Office workers, schoolchildren and site workers carry a cooked lunch from home, usually a wet dish and a dry one that must stay apart. They need a tiffin carrier: a stack of food bowls with a lid, held together and carried upright by one handle. It travels in a lunch bag or in the hand, gets knocked, is opened at a table and is washed every day. The user eats from the bowls, so they must come out of the carrier easily and leave no corners that hold food.

The food may be hot, salty, sour or coloured with turmeric. It must not attack or stain the surfaces that it touches. Splashes must stay inside while the carrier is upright. It need not be watertight.

The maker is a kitchenware press shop. It has no annealing between draws, so a drawn vessel must come from a single draw, with a blank at most twice the punch's diameter. Assembly is by hand, with no fitting or adjustment.

| Target or limit | Value |
|---|---|
| Yearly volume | 100,000 carriers |
| Dishes kept apart | 2 |
| Usable volume for each dish, carrier closed | at least 0.7 litre |
| Closed size, to fit the bag | at most 200 × 160 mm, 200 mm high |
| Empty mass | at most 550 g |
| Load hung from the handle, without opening or lasting set | 75 N |
| Finger room under the handle | at least 65 mm wide, 22 mm high |
| Thumb effort to release the closure | 5 to 25 N |
| Food temperature | up to 95 °C |
| Washing | daily, at 70 °C |

# The design

**1. What the load cases are**

Two dishes of about 0.78 litre weigh some 1.55 kg. With a carrier of about 0.5 kg the filled weight is 20 N, so the 75 N limit is nearly four times that, for swinging and snatching. Lifting by the handle unloads the lid, so whatever holds it down must still press on it at 75 N.

**2. Bowl proportions come from the bag**

Narrow bowls look handy, but 0.7 litre at 110 mm inside diameter needs 74 mm of depth. Two of them, a 15 mm lid and 48 mm of handle come to about 210 mm, over the 200 limit. I choose bowls 140 mm across the rim and 57.5 mm high. They nest by 4 mm, so the stack rises 53.5 mm per tier.

Both bowls are the same, so there is no wrong order. Each has a step at its base, 135.1 mm across, which enters the 135.6 mm mouth below. A shoulder above the step rests on the rolled rim. The upper bowl is therefore the lower one's cover, and the lid has the same fit.

**3. Bowl and lid material**

Polypropylene stains with turmeric and aluminium is attacked by sour food, so bowls and lid are 304 stainless, 0.46 mm thick. They weigh about 380 g together. Sheet of 0.6 mm would add about 115 g and take the carrier to some 595 g, over the limit. The bowl's blank is about 228 mm for a 138 mm punch, a ratio of 1.65, so one draw is enough.

**4. One frame instead of clips at each joint**

Clips on every joint would mean four clips, with catches welded to thin bowl walls where food collects. A frame round the stack needs one closure and leaves the bowls plain. A U of flat strap runs under the stack and up both sides. A wire bridge carrying the grip is hinged to one upright, crosses the lid and latches to the other.

**5. Uprights that spring open**

Fixed uprights would have to stand outside the 141 mm lid, say 71 mm from the centre. That leaves 1.8 mm of slop at the bowl's wall, and every rim would scrape up between them. Instead the uprights start 69.3 mm from the centre, 0.1 mm off the wall, and lean out by 14° and 23°. Open, the nearer one stands about 8 mm off the lower bowl's rim, so the bowls lift out freely. The user presses them in to close.

This makes the strap a spring. The latch upright turns 21.8° (0.38 rad) over 86 mm, so the stress at its root is about E·t·θ/L = 193,000 × 0.8 × 0.38 / 86 = 680 MPa. Soft 304 would stay bent. The strap is 301 spring strip, 14.3 × 0.8 mm. Its corners, hinge eye and latch knuckle all have an inside radius of 3.2 mm, four thicknesses, which this temper can take.

A second strap of 304 is spot welded across the first. Its upturned tabs stop the bowl moving forward and back. At the crossing it stands 1.56 mm above the table, and the bowl's raised base centre clears it by 0.4 mm.

**6. A bridge that is also the clamp spring**

Metal rims stack with some variation, so the clamp needs give. The bridge is a loop of 2.5 mm 301 spring wire. Pulled down at its nose, it bows over the lid and presses it through two feet. With 45 N at the nose and 28.5 mm from the outer foot to the crook, two wires see 45 × 28.5 / 3.07 = 418 MPa, which spring wire bears.

The feet press with an estimated 25 and 50 N, so the clamp is about 75 N, centred some 12 mm toward the latch. A ring stays pressed all round while the force lies within half its radius, here 34 mm.

The wires are 15.9 mm apart inside and straddle the 9 mm lid handle.

**7. A toggle latch**

A plain hook would ask the thumb for the whole 45 N, above the 25 N limit. A lever with the loop's pivot 11.5 mm from its rivet does it with less. Shut, the loop's line lies about 3.7 mm inside the rivet, near 20° past centre. Release takes about 45 × 3.7 / 25 = 7 N plus friction, so near 10 N. Stopping at 10° would give an offset of 2 mm and halve that, and a knock on the thumb tab could open it.

**8. Grip**

The grip is a polypropylene arch, 101 mm long and 17.5 mm wide, with three finger scallops. It is cored from its back to walls of 3 to 4 mm, and a polished strip covers the coring. Two brackets clasp the wires below and enter slots in the grip's ends. One M4 screw at each end draws strip, grip and bracket together. The brackets are 1.21 mm 304 strip, ordered quarter-hard because their legs bend as the bridge bows.

**Making, at 100,000 a year**

Every piece has its own tool.

- Bowl: blank, draw, restrike the step, trim, polish, neck and curl the rim. The base corner has an inside radius of 2.3 mm, five thicknesses.
- Lid: blank, draw, trim, deburr and round the edge, polish, roll in the ledge and skirt. The cut edge stays plain, with no hem to trap food. Left as trimmed, at 0.46 mm it could cut a hand at the sink, so both its corners are rounded to 0.2 mm.
- Main strap: strip former, from round-edged coil of finished width, bent across the grain.
- Cross strap, lid handle, brackets, grip trim, lever: progressive dies, with holes and dimples clear of the bends.
- Bridge and latch loop: wire former, with inside bend radii of at least 1.5 wire diameters.
- Grip: injection mould with slides for the screw holes; 1° of draft on the sides.
- Bought, all stainless: two M4 × 8 screws, a 3 × 20 rivet, and a 6 × 15 mm spacer as the latch's sleeve.

**Assembly**

1. Spot weld the handle to the lid.
2. Close the brackets' wings round the bridge's wires.
3. Push on the grip, lay in the trim, drive both screws.
4. Spot weld the main strap's fold and the cross strap, then passivate.
5. Lay the bridge's end bar in the eye and close the curl.
6. Press the loop into the lever, slide the sleeve into the knuckle, rivet the lever on.
7. Stand bowls and lid in the cradle and latch.

**Check against the brief**

| Target | Verdict |
|---|---|
| 100,000 a year | not shown yet: each piece has a tool, but press and assembly times, and the tolerances that must spare any adjustment, are still to be worked out |
| Two dishes, 0.7 litre each | met: about 0.78 litre in the lower bowl, with the upper one's step in its mouth |
| 200 × 160 × 200 mm | met: about 165 × 142 × 175 mm |
| 550 g | met: 480 g |
| 75 N on the handle | to be tested; estimates are 24 N still pressing on the lid, 356 MPa in the brackets' legs, against a yield of about 515, and 710 MPa in the main strap, against 965 |
| Finger room 65 × 22 mm | met: 77 mm wide, at least 25 mm above the lid handle |
| Release 5 to 25 N | to be tested; estimate 10 N |
| Single draw | met: ratio 1.65, limit 2 |
| Food at 95 °C, washing at 70 °C | met by material: food touches only stainless, and the polypropylene grip stands the wash; it can creep under its screws, so their hold after repeated washes is to be tested |
| Splashes | to be tested; the seal is metal on metal |
| Knocks | to be tested; about 10 N on the thumb tab opens the latch, and if knocks do so its offset must grow |
| No corners that hold food | not shown: inside radii are 2.3 mm at the base, but 1 mm at the step and under the rim, and the rim's curl leaves a gap of about 0.3 mm on the outside; these must come clean in a wash trial, or the radii be enlarged and the curl closed |

**Weak spots still open**

- The loop's length matters. One millimetre short raises the latch-side foot from about 50 to an estimated 69 N, where the dome begins to yield. The tolerances of loop, frame and stack must be summed, and the loop's own set from them, before release.
- Closing is light, an estimated 6 N, so the latch gives little feel. A stiffer pull would dimple the lid.
- The lid must go on with its handle in line with the bridge, within about 10°. Users must try this and the latch's feel.
- Soft brackets would take a slight set, so their temper must be checked on delivery.

design.py (build123d, millimetres) builds the pieces and their assembly, and ends with product, the parts list, where each made piece names the folder of its shop programs. Its other words: bodies: what moves as one, the first standing still; joins: how the copies of a body hold; joints: a tree, each at 0 in the pose drawn; after: joints that move first; holds_by: the pair that keeps a setting, or hand, or load; flexible: thin and springy; stops: copies that meet at the end of a range; order: each copy with the way it comes from, and how far; show: about six seconds of the product at work; set: formed after fitting; comes_out: pulls right out; slack: loose by nature, but captive; flexes: a piece that bends as the hinge; bends: pressed aside as the other moves; limbs: a latch, tab or flap that bends as part of its piece; carries: the load of its use; yearly: how many are made in a year; spec: the ratings, loads, sizes and flows of such a product.

FILE: design.py
"""Two-tier tiffin carrier, unlatched: two bowls and a lid in a strap cradle, with a hinged wire bridge and a toggle latch."""
from math import acos, asin, cos, degrees, radians, sin, sqrt, tan

from build123d import *


# Bowls and lid
SHEET = 0.46
RIM_R, WALL_R, BOWL_H = 70, 69.2, 57.5
BEAD_R, BEAD_CURL, NECK_H = 1.1, 290, 0.9
ENGAGE, RIM_PLAY, BASE_R, JOG_R = 4, 0.25, 2.3, 1  # the bowl's step and the lid's plain skirt enter the mouth below
PANEL_R, PANEL_H, PANEL_JOG_R = 40, 1.2, 10  # raised centre of the base
LID_R, LID_H, DOME_R, SHOULDER_R = 70.5, 15, 550, 8.5
LID_EDGE_R = 0.2  # the skirt's cut edge is rounded on both sides, to be safe in the hand
STEP_R = RIM_R - 2 * BEAD_R - RIM_PLAY

# Lid handle
HANDLE_T, HANDLE_L, HANDLE_W, HANDLE_H = 0.76, 52, 9, 9.2
HANDLE_CROWN, HANDLE_SLOPE, HANDLE_FOOT = 5, 58, 2.3
HANDLE_CROWN_R, HANDLE_CORNER_R, HANDLE_FOOT_R = 70, 7, 2.5
WELD_D, WELD_DENT, HANDLE_WELDS = 1.6, 0.08, (21, 24)
CROWN_FLAT, LAND = 3, 1  # half the flat that a crowned strip is carried by in its die, and the flat between two bends

# Cradle. The uprights start close against the bottom bowl, which keeps the base flat when they are drawn in.
STRAP_T, STRAP_W, CRADLE_R, KNEE_Z, KNEE_R = 0.8, 14.3, 69.3, 21, 70
CURL_R = 4 * STRAP_T  # corners, eye and knuckle: spring strip bends round 4 thicknesses
HINGE_LEAN, HINGE_ARM, EYE_CURL = 14, 104, 315  # the eye stands lower than the lid's crown, so both feet of the bridge press
LATCH_LEAN, LATCH_ARM, HEAD_LEAN, HEAD_R, HEAD_L = 23, 69, 13, 12, 15
KNUCKLE_WRAP, LAP_GAP, LAP_WELDS = 60, 0.04, (9, 13.5)
LAP_TAIL = 11  # the fold runs on past the head's bend, stiffens it, and is the lever's stop
CROSS_T, TAB_X, TAB_H, TAB_ARCH, DIMPLE_Z, DIMPLE_L, DIMPLE_W = 0.76, 70, 11, 2, 5.5, 4.5, 1.5
DIMPLE_H = TAB_X - CRADLE_R  # the dimples centre the bowl as closely as the uprights do
JOGGLE_ANGLE = 25  # the cross strap steps over the main strap

# Bridge and grip; heights are from the plane of the wires
WIRE_D, BRIDGE_L, BRIDGE_Y, WIRE_R = 2.5, 145.5, 9.2, 5  # spring wire bends round 1.5 diameters
WIRE_GAP = 0.5  # the wire's ends meet inside the eye
NOSE_L, NOSE_ANGLE, NOSE_R = 11, 55, 6.5
BRACKET_T, LEG_X, LEG_W, LEG_TOP, FOOT_L, WING_L, WING_CURL = 1.21, 44.5, 11.5, 30.6, 15.5, 12.5, 240
LEG_TIP_R, COLLAR_H = 2, 0.6  # each leg ends in a lead-in and a tapped collar
GRIP_AT, GRIP_Z, GRIP_W, GRIP_TOP, GRIP_EDGE, DRAFT = 75.5, 17.5, 17.5, 46, 1.2, 1
BACK_R, BACK_ANGLE, BACK_CORNER_R, BEVEL_H, BEVEL_W = 200, 10, 13.5, 2.3, 1.2
OPENING_X, OPENING_R, SCALLOP_Z, CUSP_X, CUSP_Z, CUSP_R = 38.5, 6, 36.2, 14.3, 33, 4
GRIP_WALL, POCKET_X, POCKET_Z, POCKET_W, POCKET_R = 3, 46.5, 29.2, 8.6, 0.8  # coring
SLOT_T, SLOT_PLAY, KEYWAY_T, KEYWAY_W = 1.5, 0.15, 3.4, 5.6  # slots for the legs, with room for collar and screw
TRIM_T, TRIM_W, TRIM_Z, GROOVE_DEPTH, GROOVE_PLAY = 0.46, 10.6, 20.5, 0.7, 0.3
SCREW_Z, SCREW_HEAD_D, SCREW_HEAD_H = 25.5, 7, 1.1
SCREW_D, SCREW_PITCH, SCREW_L, SCREW_HOLE = 4, 0.7, 8, 4.3  # M4: it draws trim, grip and leg tight together

# Latch; places are from the rivet. Shut, the loop pulls with 45 N, and the feet press the lid with 25 and 50 N; the wires stay 1.7 clear of it.
# The lever then lies on the upright, with the loop's line 3.7 inside the rivet, and opens with about 10 N.
LEVER_T, LEVER_GAP, WEB_X, WEB_TOP, WEB_END, THUMB_L, THUMB_R = 0.76, 15, 6.5, 2, 23.5, 8.5, 1
CHEEK_R, CHEEK_TAPER, CHEEK_TIP_R = 4.5, 20, 1
RIVET_D, RIVET_GRIP, RIVET_HEAD_D, RIVET_HEAD_H, PIN_PLAY = 3, 16.5, 5.3, 1.8, 0.2  # DIN 660 3 x 20; the 3.5 beyond its grip become the second head
SLEEVE_D = 6  # an M3 spacer holds the cheeks apart under the rivet, and turns in the knuckle
LOOP_D, LOOP_R, LOOP_X, LOOP_Z = 2.2, 4.4, 2.2, 11.3
LOOP_END_Y, LOOP_ROOT_Y, LOOP_BOW_Y, LOOP_BAR_Y = 4.5, 12, 16, 12.5
LOOP_L = 33

BRIDGE_HANG, LEVER_HANG = 48.5, 18


# A bent sheet is a list of runs along its middle: a straight length, or (angle, inside radius), to the left if positive.
def reach(place, runs, t):
    """Where the runs end, and the way that they point there."""
    for run in runs:
        if isinstance(run, tuple):
            centre = Pos(0, (run[1] + t / 2) * (1 if run[0] > 0 else -1))
            place = place * centre * Rot(0, 0, run[0]) * centre.inverse()
        else:
            place = place * Pos(run, 0)
    return place


def side(place, runs, t, shift):
    """The line that lies shift to the left of the sheet's middle."""
    with BuildLine() as line:
        for run in runs:
            start, end = place * Pos(0, shift), reach(place, [run], t) * Pos(0, shift)
            if isinstance(run, tuple):
                TangentArc(start.position, end.position, tangent=start.x_axis.direction)
            else:
                Line(start.position, end.position)
            place = reach(place, [run], t)
    return line.line


def section(place, runs, t):
    with BuildSketch() as sketch:
        with BuildLine():
            add([side(place, runs, t, shift) for shift in (t / 2, -t / 2)])
            for end in (place, reach(place, runs, t)):
                Line((end * Pos(0, t / 2)).position, (end * Pos(0, -t / 2)).position)
        make_face()
    return sketch.sketch


def jog(shift, radius):
    """An S-bend that shifts the bowl's sheet to the left, and its length."""
    angle = acos(1 - abs(shift) / (2 * radius + SHEET))
    turn = degrees(angle) * (1 if shift > 0 else -1)
    return [(turn, radius), (-turn, radius)], (2 * radius + SHEET) * sin(angle)


def shell(start, runs):
    with BuildPart() as part:
        with BuildSketch(Plane.XZ):
            add(section(start, runs, SHEET))
        revolve(axis=Axis.Z)
    return part.part


def wire(corners, radii, d):
    """A round wire through its corners, with each bend's centre-line radius."""
    with BuildPart() as part:
        with BuildLine() as path:
            FilletPolyline(corners, radius=radii)
        with BuildSketch(Plane(corners[0], z_dir=Vector(corners[1]) - Vector(corners[0]))):
            Circle(d / 2)
        sweep(path=path.wire())
    return part.part


def both_sides(corners):
    return corners + [(x, -y, z) for x, y, z in reversed(corners)]


# The bowl's shoulder rests on the bead of the bowl below, and runs into the wall SHOULDER_Z above the base.
LEDGE_R = JOG_R + SHEET
SHOULDER_Z = ENGAGE - BEAD_R + sqrt((LEDGE_R + BEAD_R) ** 2 - (RIM_R - BEAD_R - WALL_R + LEDGE_R) ** 2)
PANEL, PANEL_L = jog(-PANEL_H, PANEL_JOG_R)
SHOULDER, SHOULDER_L = jog(STEP_R - WALL_R, JOG_R)
NECK, NECK_L = jog(WALL_R - SHEET - RIM_R + 2 * BEAD_R, JOG_R)
BOWL_START = Pos(0, PANEL_H + SHEET / 2)
BOWL_CUP = [PANEL_R, *PANEL, STEP_R - SHEET - BASE_R - PANEL_R - PANEL_L, (90, BASE_R), SHOULDER_Z - SHOULDER_L - BASE_R - SHEET,
            *SHOULDER, BOWL_H - BEAD_R - NECK_H - NECK_L - SHOULDER_Z]
BOWL_RIM = [*NECK, NECK_H, (-BEAD_CURL, BEAD_R - SHEET)]


def make_bowl():
    return shell(BOWL_START, BOWL_CUP + BOWL_RIM)


DOME_ANGLE = degrees(asin((LID_R - SHEET - SHOULDER_R) / (DOME_R - SHOULDER_R)))
LID_START = Pos(0, LID_H - SHEET / 2)
LID_DOME = [(-DOME_ANGLE, DOME_R), (DOME_ANGLE - 90, SHOULDER_R)]
LID_SKIRT = [reach(LID_START, LID_DOME, SHEET).position.Y - LEDGE_R, (-90, JOG_R), LID_R - STEP_R - JOG_R - LEDGE_R, (90, JOG_R), ENGAGE - JOG_R]


def make_lid():
    with BuildPart() as lid:
        add(shell(LID_START, LID_DOME + LID_SKIRT))
        fillet(lid.edges().group_by(Axis.Z)[0], LID_EDGE_R)
    return lid.part


# The handle's slope is as long as it takes to bring the foot down on the dome.
HANDLE_START = Pos(0, HANDLE_H - HANDLE_T / 2)
ARCH = [CROWN_FLAT, (-HANDLE_CROWN, HANDLE_CROWN_R), LAND, (HANDLE_CROWN - HANDLE_SLOPE, HANDLE_CORNER_R)]
ANKLE = (HANDLE_SLOPE - HANDLE_FOOT, HANDLE_FOOT_R)
ANKLE_Z = HANDLE_T / 2 - (HANDLE_WELDS[0] - 1) ** 2 / (2 * DOME_R)
HANDLE = [*ARCH, (reach(HANDLE_START, [*ARCH, ANKLE], HANDLE_T).position.Y - ANKLE_Z) / sin(radians(HANDLE_SLOPE)), ANKLE]
ANKLE_END = reach(HANDLE_START, HANDLE, HANDLE_T)
HANDLE_SOLE = HANDLE_L / 2 - ANKLE_END.position.X


def make_lid_handle():
    with BuildPart() as handle:
        with BuildSketch(Plane.XZ):
            add(section(HANDLE_START, [*HANDLE, HANDLE_SOLE + 1], HANDLE_T))
        extrude(amount=HANDLE_W / 2, both=True)
        with BuildSketch():
            SlotOverall(HANDLE_L, HANDLE_W)
        extrude(amount=HANDLE_H, both=True, mode=Mode.INTERSECT)
        for x in HANDLE_WELDS:  # marks of the spot welds
            with Locations(Plane.XZ.location * ANKLE_END * Pos(x - ANKLE_END.position.X, HANDLE_T / 2) * Rot(90, 0, 0)):
                Cylinder(WELD_D / 2, 2 * WELD_DENT, mode=Mode.SUBTRACT)
        mirror(about=Plane.YZ)
    return handle.part


def upright(lean, arm):
    """Half the cradle's base and one upright, which leans outward from its knee and is its own spring."""
    curve = (KNEE_R + STRAP_T / 2) * tan(radians(lean / 2))
    return [CRADLE_R - CURL_R, (90, CURL_R), KNEE_Z - STRAP_T - CURL_R - curve, (-lean, KNEE_R), arm - curve]


STRAP_START = Pos(0, STRAP_T / 2)
HINGE_SIDE = upright(HINGE_LEAN, HINGE_ARM)
LATCH_SIDE = [*upright(LATCH_LEAN, LATCH_ARM), (-HEAD_LEAN, HEAD_R), HEAD_L]
HEAD_END = reach(STRAP_START, LATCH_SIDE, STRAP_T)
FOLD_SLOPE = (2 * CURL_R - LAP_GAP - (2 * CURL_R + STRAP_T) * (1 - cos(radians(KNUCKLE_WRAP)))) / sin(radians(KNUCKLE_WRAP))
KNUCKLE_FOLD = [(-180 - KNUCKLE_WRAP, CURL_R), FOLD_SLOPE, (KNUCKLE_WRAP, CURL_R)]
FOLD = [*KNUCKLE_FOLD, HEAD_L + reach(Pos(), KNUCKLE_FOLD, STRAP_T).position.X, (HEAD_LEAN, HEAD_R - STRAP_T - LAP_GAP), LAP_TAIL]
EYE = (reach(STRAP_START, HINGE_SIDE, STRAP_T) * Pos(0, -CURL_R - STRAP_T / 2)).position
KNUCKLE = (HEAD_END * Pos(0, -CURL_R - STRAP_T / 2)).position


def make_main_strap(eye=((-EYE_CURL, CURL_R),), fold=FOLD):
    with BuildPart() as strap:
        with BuildSketch(Plane.XZ):
            add(section(STRAP_START, [*HINGE_SIDE, *eye], STRAP_T))
            mirror(about=Plane.YZ, mode=Mode.REPLACE)
            add(section(STRAP_START, LATCH_SIDE + fold, STRAP_T))
        extrude(amount=STRAP_W / 2, both=True)
        for x in LAP_WELDS:  # marks of the spot welds that hold the fold shut
            with Locations(Plane.XZ.location * HEAD_END * Pos(-x, STRAP_T / 2) * Rot(90, 0, 0)):
                Cylinder(WELD_D / 2, 2 * WELD_DENT, mode=Mode.SUBTRACT)
    return strap.part


CROSS_START = Pos(0, STRAP_T + CROSS_T / 2)
JOGGLE_SLOPE = (STRAP_T - 3 * CROSS_T * (1 - cos(radians(JOGGLE_ANGLE)))) / sin(radians(JOGGLE_ANGLE))
JOGGLE = [STRAP_W / 2 + LAND, (-JOGGLE_ANGLE, CROSS_T), JOGGLE_SLOPE, (JOGGLE_ANGLE, CROSS_T)]
CROSS = [*JOGGLE, TAB_X - CROSS_T - reach(CROSS_START, JOGGLE, CROSS_T).position.X, (90, CROSS_T), TAB_H - 2 * CROSS_T]


def make_cross_strap():
    with BuildPart() as strap:
        with BuildSketch(Plane.XZ):
            add(section(CROSS_START, CROSS, CROSS_T))
        extrude(amount=STRAP_W / 2, both=True)
        with BuildSketch(Plane.YZ):
            with BuildLine():
                arch = ThreePointArc((-STRAP_W / 2, TAB_H - TAB_ARCH), (0, TAB_H), (STRAP_W / 2, TAB_H - TAB_ARCH))
                Polyline(arch @ 0, (-STRAP_W / 2, 0), (STRAP_W / 2, 0), arch @ 1)
            make_face()
        extrude(amount=2 * TAB_X, mode=Mode.INTERSECT)
        for x, mode in ((TAB_X, Mode.ADD), (TAB_X + CROSS_T, Mode.SUBTRACT)):
            with BuildSketch(Plane.YZ.offset(x)):
                with Locations((0, DIMPLE_Z)):
                    SlotOverall(DIMPLE_L + 2 * DIMPLE_H, DIMPLE_W + 2 * DIMPLE_H)
            extrude(amount=-DIMPLE_H, taper=45, mode=mode)
        mirror(about=Plane.YZ)
    return strap.part


BRIDGE = both_sides([(0, WIRE_GAP / 2, 0), (0, BRIDGE_Y, 0), (BRIDGE_L, BRIDGE_Y, 0),
                     (BRIDGE_L + NOSE_L * cos(radians(NOSE_ANGLE)), BRIDGE_Y, NOSE_L * sin(radians(NOSE_ANGLE)))])
BRIDGE_RADII = [WIRE_R, WIRE_R, NOSE_R, NOSE_R, WIRE_R, WIRE_R]


def make_bridge():
    return wire(BRIDGE, BRIDGE_RADII, WIRE_D)


FOOT_Z = (WIRE_D + BRACKET_T) / 2
LEG = [FOOT_L - 1.5 * BRACKET_T, (90, BRACKET_T), LEG_TOP - FOOT_Z - 1.5 * BRACKET_T]
WING = [BRIDGE_Y, (-WING_CURL, WIRE_D / 2)]


def make_grip_bracket(wing=WING):
    with BuildPart() as bracket:
        with BuildSketch(Plane.XZ):
            add(section(Pos(-FOOT_L, FOOT_Z), LEG, BRACKET_T))
        extrude(amount=LEG_W / 2, both=True)
        fillet(bracket.edges().filter_by(Axis.X).group_by(Axis.Z)[-1], LEG_TIP_R)
        with BuildSketch(Plane.YZ.offset(-FOOT_L)):
            add(section(Pos(0, FOOT_Z), wing, BRACKET_T))
            mirror(about=Plane.YZ)
        extrude(amount=WING_L)
        with Locations(Pos(0, 0, SCREW_Z) * Rot(0, 90, 0)):
            Cylinder((SCREW_D + BRACKET_T) / 2, BRACKET_T / 2 + COLLAR_H, align=(Align.CENTER, Align.CENTER, Align.MAX))
            Hole(SCREW_D / 2)
    return bracket.part


TRIM_START = Pos(0, GRIP_TOP - GROOVE_DEPTH + TRIM_T / 2)
BACK = [CROWN_FLAT, (-BACK_ANGLE, BACK_R), LAND, (BACK_ANGLE - 90, BACK_CORNER_R)]
BACK_END = reach(TRIM_START, BACK, TRIM_T).position
TRIM = [*BACK, BACK_END.Y - TRIM_Z]
SCREW_X = BACK_END.X + TRIM_T / 2
SCREWS = [Rot(0, 0, turn) * Pos(SCREW_X, 0, SCREW_Z) * Rot(0, 90, 0) for turn in (0, 180)]


def make_grip_trim():
    with BuildPart() as trim:
        with BuildSketch(Plane.XZ):
            add(section(TRIM_START, TRIM, TRIM_T))
            mirror(about=Plane.YZ)
        extrude(amount=TRIM_W / 2, both=True)
        with Locations(SCREWS[0]):
            Hole(SCREW_HOLE / 2)
    return trim.part


def grip_back(height):
    """All that lies under the grip's back, at this height over the floor of the groove."""
    with BuildSketch() as back:
        with BuildLine():
            add(side(TRIM_START, [*BACK, BACK_END.Y - GRIP_Z], TRIM_T, height - TRIM_T / 2))
            Polyline((SCREW_X - TRIM_T + height, GRIP_Z), (0, GRIP_Z), (0, GRIP_TOP - GROOVE_DEPTH + height))
        make_face()
        mirror(about=Plane.YZ)
    return back.sketch


def grip_opening():
    """The room for the fingers, with its three scallops."""
    with BuildSketch() as opening:
        with BuildLine():
            corner = (OPENING_X, CUSP_Z + 1)
            Polyline((0, 0), (OPENING_X + corner[1] * tan(radians(3 * DRAFT)), 0), corner)
            ThreePointArc(corner, (2 * CUSP_X, SCALLOP_Z), (CUSP_X, CUSP_Z))
            mirror(about=Plane.YZ)
            ThreePointArc((-CUSP_X, CUSP_Z), (0, SCALLOP_Z), (CUSP_X, CUSP_Z))
        make_face()
        fillet(opening.vertices().group_by(Axis.Y)[-1], OPENING_R)
        fillet(opening.vertices().filter_by(lambda v: abs(abs(v.X) - CUSP_X) < 0.01), CUSP_R)
    return opening.sketch


def drafted(outline, width, draft):
    """An outline, this wide at the grip's ends; its sides lean in toward the back by the draft."""
    with BuildPart() as body:
        with BuildSketch(Plane.XZ):
            add(outline)
        extrude(amount=width, both=True)
        for y in (-1, 1):
            split(bisect_by=Plane((0, y * width / 2, GRIP_Z), z_dir=(0, -y, -tan(radians(draft)))))
    return body.part


def grip_slots():
    """Each leg seats on its slot's top, and the screw draws it against the outer wall."""
    with BuildPart() as slots:
        for thick, wide, top in ((SLOT_T, LEG_W + 2 * SLOT_PLAY, LEG_TOP), (KEYWAY_T, KEYWAY_W, SCREW_Z + KEYWAY_W / 2)):
            with BuildSketch(Plane.XY.offset(top)):
                with PolarLocations(LEG_X + BRACKET_T / 2, 2):
                    Rectangle(thick, wide, align=(Align.MAX, Align.CENTER))
            extrude(amount=GRIP_Z - top, taper=-0.6 * DRAFT)
    return slots.part


def make_grip():
    with BuildSketch() as arch:
        add(grip_back(GROOVE_DEPTH))
        add(grip_opening(), mode=Mode.SUBTRACT)
    with BuildSketch() as groove:
        with Locations((0, TRIM_Z - GROOVE_PLAY)):
            Rectangle(3 * SCREW_X, GRIP_TOP, align=(Align.CENTER, Align.MIN))
        add(grip_back(0), mode=Mode.SUBTRACT)
    with BuildSketch() as pocket:
        with Locations((0, POCKET_Z)):
            Trapezoid(2 * POCKET_X, GRIP_TOP, 90 + DRAFT, align=(Align.CENTER, Align.MIN))
        offset(grip_opening(), GRIP_WALL, mode=Mode.SUBTRACT)
    with BuildPart() as coring:
        add(drafted(pocket.sketch, POCKET_W, -DRAFT))
        fillet([e for e in coring.edges() if abs(e.center().Y) > POCKET_W / 3 and e.center().Z < GRIP_TOP + GRIP_Z], POCKET_R)
    with BuildPart() as grip:
        add(drafted(arch.sketch, GRIP_W, DRAFT))
        for end in (0, -1):  # each side is rounded toward the fingers and bevelled toward the back
            flank = grip.faces().sort_by(Axis.Y)[end]
            fillet([e for e in flank.edges() if GRIP_Z + 1 < e.center().Z < SCALLOP_Z + 1 and abs(e.center().X) < LEG_X], GRIP_EDGE)
            flank = grip.faces().sort_by(Axis.Y)[end]
            back = [e for e in flank.edges() if e.center().Z > SCALLOP_Z + GRIP_WALL or abs(e.center().X) > POCKET_X]
            chamfer(back, BEVEL_H, BEVEL_W, reference=flank)
        add(drafted(groove.sketch, TRIM_W + GROOVE_PLAY, -DRAFT / 2), mode=Mode.SUBTRACT)
        add(coring.part, mode=Mode.SUBTRACT)
        add(grip_slots(), mode=Mode.SUBTRACT)
        with Locations(SCREWS):
            Cylinder(SCREW_HOLE / 2, SCREW_X - LEG_X, align=(Align.CENTER, Align.CENTER, Align.MAX), mode=Mode.SUBTRACT)
    return grip.part


def make_grip_screw():
    with BuildPart() as screw:
        Cylinder(SCREW_HEAD_D / 2, SCREW_HEAD_H, align=(Align.CENTER, Align.CENTER, Align.MIN))
        fillet(screw.edges().sort_by(Axis.Z)[-1], SCREW_HEAD_H / 2)
        Cylinder(SCREW_D / 2, SCREW_L, align=(Align.CENTER, Align.CENTER, Align.MAX))
        for plane in (Plane.XZ, Plane.YZ):  # cross recess
            with BuildSketch(plane):
                Polygon((-2, SCREW_HEAD_H), (-0.6, -0.9), (0.6, -0.9), (2, SCREW_HEAD_H), align=None)
            extrude(amount=0.4, both=True, mode=Mode.SUBTRACT)
    return screw.part


WEB_START = Pos(WEB_X - LEVER_T / 2, -WEB_TOP) * Rot(0, 0, -90)
WEB = [WEB_END + LEVER_T - WEB_TOP, (90, LEVER_T), THUMB_L]
WEB_Y = LEVER_GAP / 2 - LEVER_T
LEVER_HOLES = [(0, 0, RIVET_D + PIN_PLAY), (LOOP_X, -LOOP_Z, LOOP_D + PIN_PLAY)]


def cheek():
    """The lever seen from the side: round about the rivet, and tapering to the thumb tab."""
    with BuildSketch() as outline:
        brow = Vector(-CHEEK_R, 0).rotate(Axis.Z, CHEEK_TAPER)
        tip = (brow.X + (WEB_END + brow.Y) * tan(radians(CHEEK_TAPER)), -WEB_END)
        Polygon(brow, tip, (WEB_X, -WEB_END), (WEB_X, -WEB_TOP), (0, -WEB_TOP), align=None)
        fillet(outline.vertices().sort_by_distance((*tip, 0))[0], CHEEK_TIP_R)
        Circle(CHEEK_R)
    return outline.sketch


def make_latch_lever():
    with BuildPart() as lever:
        with BuildSketch():
            add(section(Pos(WEB_X - LEVER_T / 2, 0) * Rot(0, 0, 90), [WEB_Y, (90, LEVER_T), WEB_X + CHEEK_R], LEVER_T))
            mirror(about=Plane.XZ)
        extrude(amount=WEB_END, both=True)
        with BuildSketch(Plane.XZ):
            add(cheek())
            for x, z, d in LEVER_HOLES:
                with Locations((x, z)):
                    Circle(d / 2, mode=Mode.SUBTRACT)
        extrude(amount=LEVER_GAP, both=True, mode=Mode.INTERSECT)
        with BuildSketch(Plane.XZ):
            add(section(WEB_START, WEB, LEVER_T))
        extrude(amount=WEB_Y, both=True)
        fillet(lever.edges().filter_by(Axis.Z).group_by(Axis.X)[-1], THUMB_R)
    return lever.part

def make_latch_rivet():
    with BuildPart() as rivet:
        with BuildSketch(Plane.XZ):
            with BuildLine():
                head = RadiusArc((0, RIVET_HEAD_H), (RIVET_HEAD_D / 2, 0), 2.85)
                Polyline(head @ 1, (RIVET_D / 2, 0), (RIVET_D / 2, -RIVET_GRIP / 2), (0, -RIVET_GRIP / 2), head @ 0)
            make_face()
        revolve(axis=Axis.Z)
        mirror(about=Plane.XY.offset(-RIVET_GRIP / 2))
    return rivet.part

def make_latch_sleeve():
    with BuildPart() as sleeve:
        Cylinder(SLEEVE_D / 2, LEVER_GAP)
        Hole((RIVET_D + PIN_PLAY) / 2)
    return sleeve.part


LOOP = [(0, LOOP_END_Y, 0), (0, LOOP_ROOT_Y, 0), (0, LOOP_BOW_Y, -LOOP_L / 2), (0, LOOP_BAR_Y, -LOOP_L)]
LOOP_RADII = [LOOP_R] * 6


def make_latch_loop(corners=LOOP):
    return wire(both_sides(corners), LOOP_RADII, LOOP_D)


BOWL_Z = [STRAP_T + tier * (BOWL_H - ENGAGE) for tier in (0, 1)]
LID_Z = BOWL_Z[1] + BOWL_H
AT_BRIDGE = Pos(-EYE.X, 0, EYE.Y) * Rot(0, 180 - BRIDGE_HANG, 0)
AT_GRIP = AT_BRIDGE * Pos(GRIP_AT, 0, 0)
AT_LEVER = Pos(KNUCKLE.X, 0, KNUCKLE.Y) * Rot(0, LEVER_HANG, 0)
AT_LOOP = Pos((AT_LEVER * Pos(LOOP_X, 0, -LOOP_Z)).position)

if __name__ == "__main__":
    bowl, bracket, screw = make_bowl(), make_grip_bracket(), make_grip_screw()
    assembly = Compound(children=[
        Pos() * make_main_strap(),  # Main strap-1
        Rot(0, 0, 90) * make_cross_strap(),  # Cross strap-1
        *[Pos(0, 0, z) * bowl for z in BOWL_Z],  # Bowl
        Pos(0, 0, LID_Z) * make_lid(),  # Lid-1
        Pos(0, 0, LID_Z + LID_H) * make_lid_handle(),  # Lid handle-1
        AT_BRIDGE * make_bridge(),  # Bridge-1
        *[AT_GRIP * Rot(0, 0, turn) * Pos(LEG_X, 0, 0) * bracket for turn in (0, 180)],  # Grip bracket
        AT_GRIP * make_grip(),  # Grip-1
        AT_GRIP * make_grip_trim(),  # Grip trim-1
        *[AT_GRIP * place * screw for place in SCREWS],  # Grip screw
        AT_LEVER * make_latch_lever(),  # Latch lever-1
        AT_LEVER * Pos(0, -RIVET_GRIP / 2, 0) * Rot(90, 0, 0) * make_latch_rivet(),  # Latch rivet-1
        AT_LEVER * Rot(90, 0, 0) * make_latch_sleeve(),  # Latch sleeve-1
        AT_LOOP * make_latch_loop(),  # Latch loop-1
    ])

POLISHED = {"material": "stainless steel 304", "finish": "polished stainless steel"}
SATIN = {"material": "stainless steel 304", "finish": "stainless steel"}
SPRING = {"material": "stainless spring steel 301"}
GRIP_COPIES = ["Grip bracket-1", "Grip bracket-2", "Grip-1", "Grip trim-1", "Grip screw-1", "Grip screw-2"]
UP, CLOCKWISE, ANTICLOCKWISE = [0, 0, 1], [0, 1, 0], [0, -1, 0]
GRIP_UP, GRIP_ALONG = AT_GRIP.z_axis.direction, AT_GRIP.x_axis.direction
KNEE_X = CRADLE_R + STRAP_T / 2
HEEL = (AT_GRIP * Pos(-LEG_X - 1, 0, 0)).position
HINGE_SHUT, LATCH_SHUT = HINGE_LEAN - 1.2, LATCH_LEAN - 1.2  # the uprights lie on the rims
SPAN_BOW = 6.8  # the bridge lands on the foot by the hinge, and bows until the other foot lands; the bar's play in the eye is half of it
BRIDGE_SHUT = 180 + BRIDGE_HANG - HINGE_SHUT - SPAN_BOW
LEVER_SHUT = -31.7  # its web lies on the fold's tail

product = {
    "name": "Two-tier tiffin carrier",
    "yearly": 100000,
    "pieces": {
        "Bowl": {"folder": "bowl", **POLISHED},
        "Lid": {"folder": "lid", **POLISHED},
        "Lid handle": {"folder": "lid_handle", **POLISHED},
        "Main strap": {"folder": "main_strap", **SATIN, **SPRING, "set": True},
        "Cross strap": {"folder": "cross_strap", **SATIN},
        "Bridge": {"folder": "bridge", **POLISHED, **SPRING, "flexible": True},
        "Grip bracket": {"folder": "grip_bracket", **POLISHED, "set": True},  # quarter-hard strip
        "Grip": {"folder": "grip", "material": "PP", "finish": "black plastic"},
        "Grip trim": {"folder": "grip_trim", **POLISHED},
        "Grip screw": {"bought": "wafer head screw M4x8, cross recess", **SATIN,
                       "threads": [{"male": True, "d": SCREW_D, "pitch": SCREW_PITCH, "from": [0, 0, 0], "to": [0, 0, -SCREW_L]}]},
        "Latch lever": {"folder": "latch_lever", **POLISHED},
        "Latch loop": {"folder": "latch_loop", **POLISHED, **SPRING, "set": True},
        "Latch rivet": {"bought": f"RIVET {RIVET_D}x{RIVET_GRIP}", **SATIN},  # named and drawn as set, by its grip; it is bought 20 long
        "Latch sleeve": {"bought": "round spacer M3 x 15, bore 3.2, outside 6, stainless", **SATIN},
    },
    "bodies": {
        "cradle": ["Main strap-1", "Cross strap-1"],
        "lower bowl": ["Bowl-1"],
        "upper bowl": ["Bowl-2"],
        "lid": ["Lid-1", "Lid handle-1"],
        "bridge": ["Bridge-1"],
        "grip": GRIP_COPIES,
        "lever": ["Latch lever-1", "Latch rivet-1", "Latch sleeve-1"],
        "loop": ["Latch loop-1"],
    },
    "joins": [
        ["Cross strap-1", "Main strap-1", "weld"],  # spot welds; two more hold the main strap's own fold shut
        ["Lid handle-1", "Lid-1", "weld"],  # spot welds
        ["Grip bracket-1", "Bridge-1", "crimp"],
        ["Grip bracket-2", "Bridge-1", "crimp"],
        ["Latch rivet-1", "Latch lever-1", "stake"],  # its tail is spun over, and clamps the cheeks on the sleeve
    ],
    "limbs": [  # each upright bends all along, and the latch pulls its head in 6 degrees further
        {"name": "hinge upright", "of": "Main strap-1", "box": [[-130, -10, KNEE_Z], [-60, 10, 140]], "at": [-KNEE_X, 0, KNEE_Z], "axis": CLOCKWISE, "range": [0, HINGE_SHUT]},
        {"name": "latch upright", "of": "Main strap-1", "box": [[60, -10, KNEE_Z], [130, 10, 140]], "at": [KNEE_X, 0, KNEE_Z], "axis": ANTICLOCKWISE, "range": [0, LATCH_SHUT]},
    ],
    "bends": [["Bridge-1", "Latch loop-1"]],
    "joints": [
        {"name": "lower bowl", "type": "turn-slide", "on": "cradle", "moves": "lower bowl", "at": [0, 0, BOWL_Z[0]], "axis": UP, "range": [0, 130], "comes_out": True},
        {"name": "upper bowl", "type": "turn-slide", "on": "lower bowl", "moves": "upper bowl", "at": [0, 0, BOWL_Z[1]], "axis": UP, "range": [0, 40], "comes_out": True},
        {"name": "lid", "type": "turn-slide", "on": "upper bowl", "moves": "lid", "at": [0, 0, LID_Z], "axis": UP, "range": [0, 40], "comes_out": True},
        {"name": "bridge", "type": "hinge", "on": "hinge upright", "moves": "bridge", "at": AT_BRIDGE.position, "axis": CLOCKWISE, "slack": True},
        {"name": "span", "type": "hinge", "on": "bridge", "moves": "grip", "at": HEEL, "axis": CLOCKWISE, "range": [0, SPAN_BOW], "flexes": "Bridge-1"},
        # lever and loop swing free while open; shut, the loop's pull holds the lever on its stop
        {"name": "lever", "type": "hinge", "on": "latch upright", "moves": "lever", "at": AT_LEVER.position, "axis": ANTICLOCKWISE, "range": [LEVER_SHUT, 225], "after": {"loop": 20}, "holds_by": "hand"},
        {"name": "loop", "type": "hinge", "on": "lever", "moves": "loop", "at": AT_LOOP.position, "axis": ANTICLOCKWISE, "range": [-38, 316], "holds_by": "hand"},
    ],
    "stops": [{"joint": "lever", "at": LEVER_SHUT, "between": ["Latch lever-1", "latch upright"]}],
    "order": [
        {"group": "handle", "steps": [
            {"put": ["Bridge-1"]},
            {"put": ["Grip bracket-1", "Grip bracket-2"], "from": GRIP_UP, "travel": 10},
            {"put": ["Grip-1"], "from": GRIP_UP, "travel": 20},
            {"put": ["Grip trim-1"], "from": GRIP_UP, "travel": 30},
            {"put": ["Grip screw-1"], "from": GRIP_ALONG, "travel": 12},
            {"put": ["Grip screw-2"], "from": -GRIP_ALONG, "travel": 12}]},
        {"put": ["@handle"]},
        {"group": "frame", "steps": [{"put": ["Main strap-1"]}, {"put": ["Cross strap-1"], "from": UP, "travel": 20}]},
        {"put": ["@frame"], "from": [-sin(radians(HINGE_LEAN)), 0, cos(radians(HINGE_LEAN))], "travel": 12},
        {"group": "latch", "steps": [{"put": ["Latch lever-1"]}, {"put": ["Latch loop-1"], "from": [0, 0, -1], "travel": 20}]},
        {"put": ["Latch sleeve-1"], "from": [0, -1, 0], "travel": 18},
        {"put": ["@latch"], "from": [1, 0, 0], "travel": 25},
        {"put": ["Latch rivet-1"], "from": [0, -1, 0], "travel": 22},
        {"put": ["Bowl-1"], "from": UP, "travel": 130},
        {"put": ["Bowl-2"], "from": UP, "travel": 80},
        {"group": "cover", "steps": [{"put": ["Lid-1"]}, {"put": ["Lid handle-1"], "from": UP, "travel": 10}]},
        {"put": ["@cover"], "from": UP, "travel": 30},
    ],
    "show": [
        {"move": {"upper bowl.slide": 35, "lid.slide": 35}, "seconds": 0.8},
        {"move": {"upper bowl.slide": 0, "lid.slide": 0}, "seconds": 0.6},
        {"move": {"hinge upright": HINGE_SHUT, "bridge": BRIDGE_SHUT, "latch upright": LATCH_SHUT, "lever": 130}, "seconds": 1.6},
        {"move": {"span": SPAN_BOW}, "seconds": 0.4},
        {"move": {"loop": 71.5}, "seconds": 0.5},
        {"move": {"lever": 75, "loop": 123}, "seconds": 0.5},
        {"move": {"lever": 30, "loop": 160.5}, "seconds": 0.5},
        {"move": {"lever": LEVER_SHUT, "loop": 202}, "seconds": 0.6},
    ],
    "carries": [{"on": ["Bowl-1"], "newtons": 75}],  # latched and lifted, this load hangs from the grip
    "spec": {"size": [313, 142, 136], "grams": 480},
}
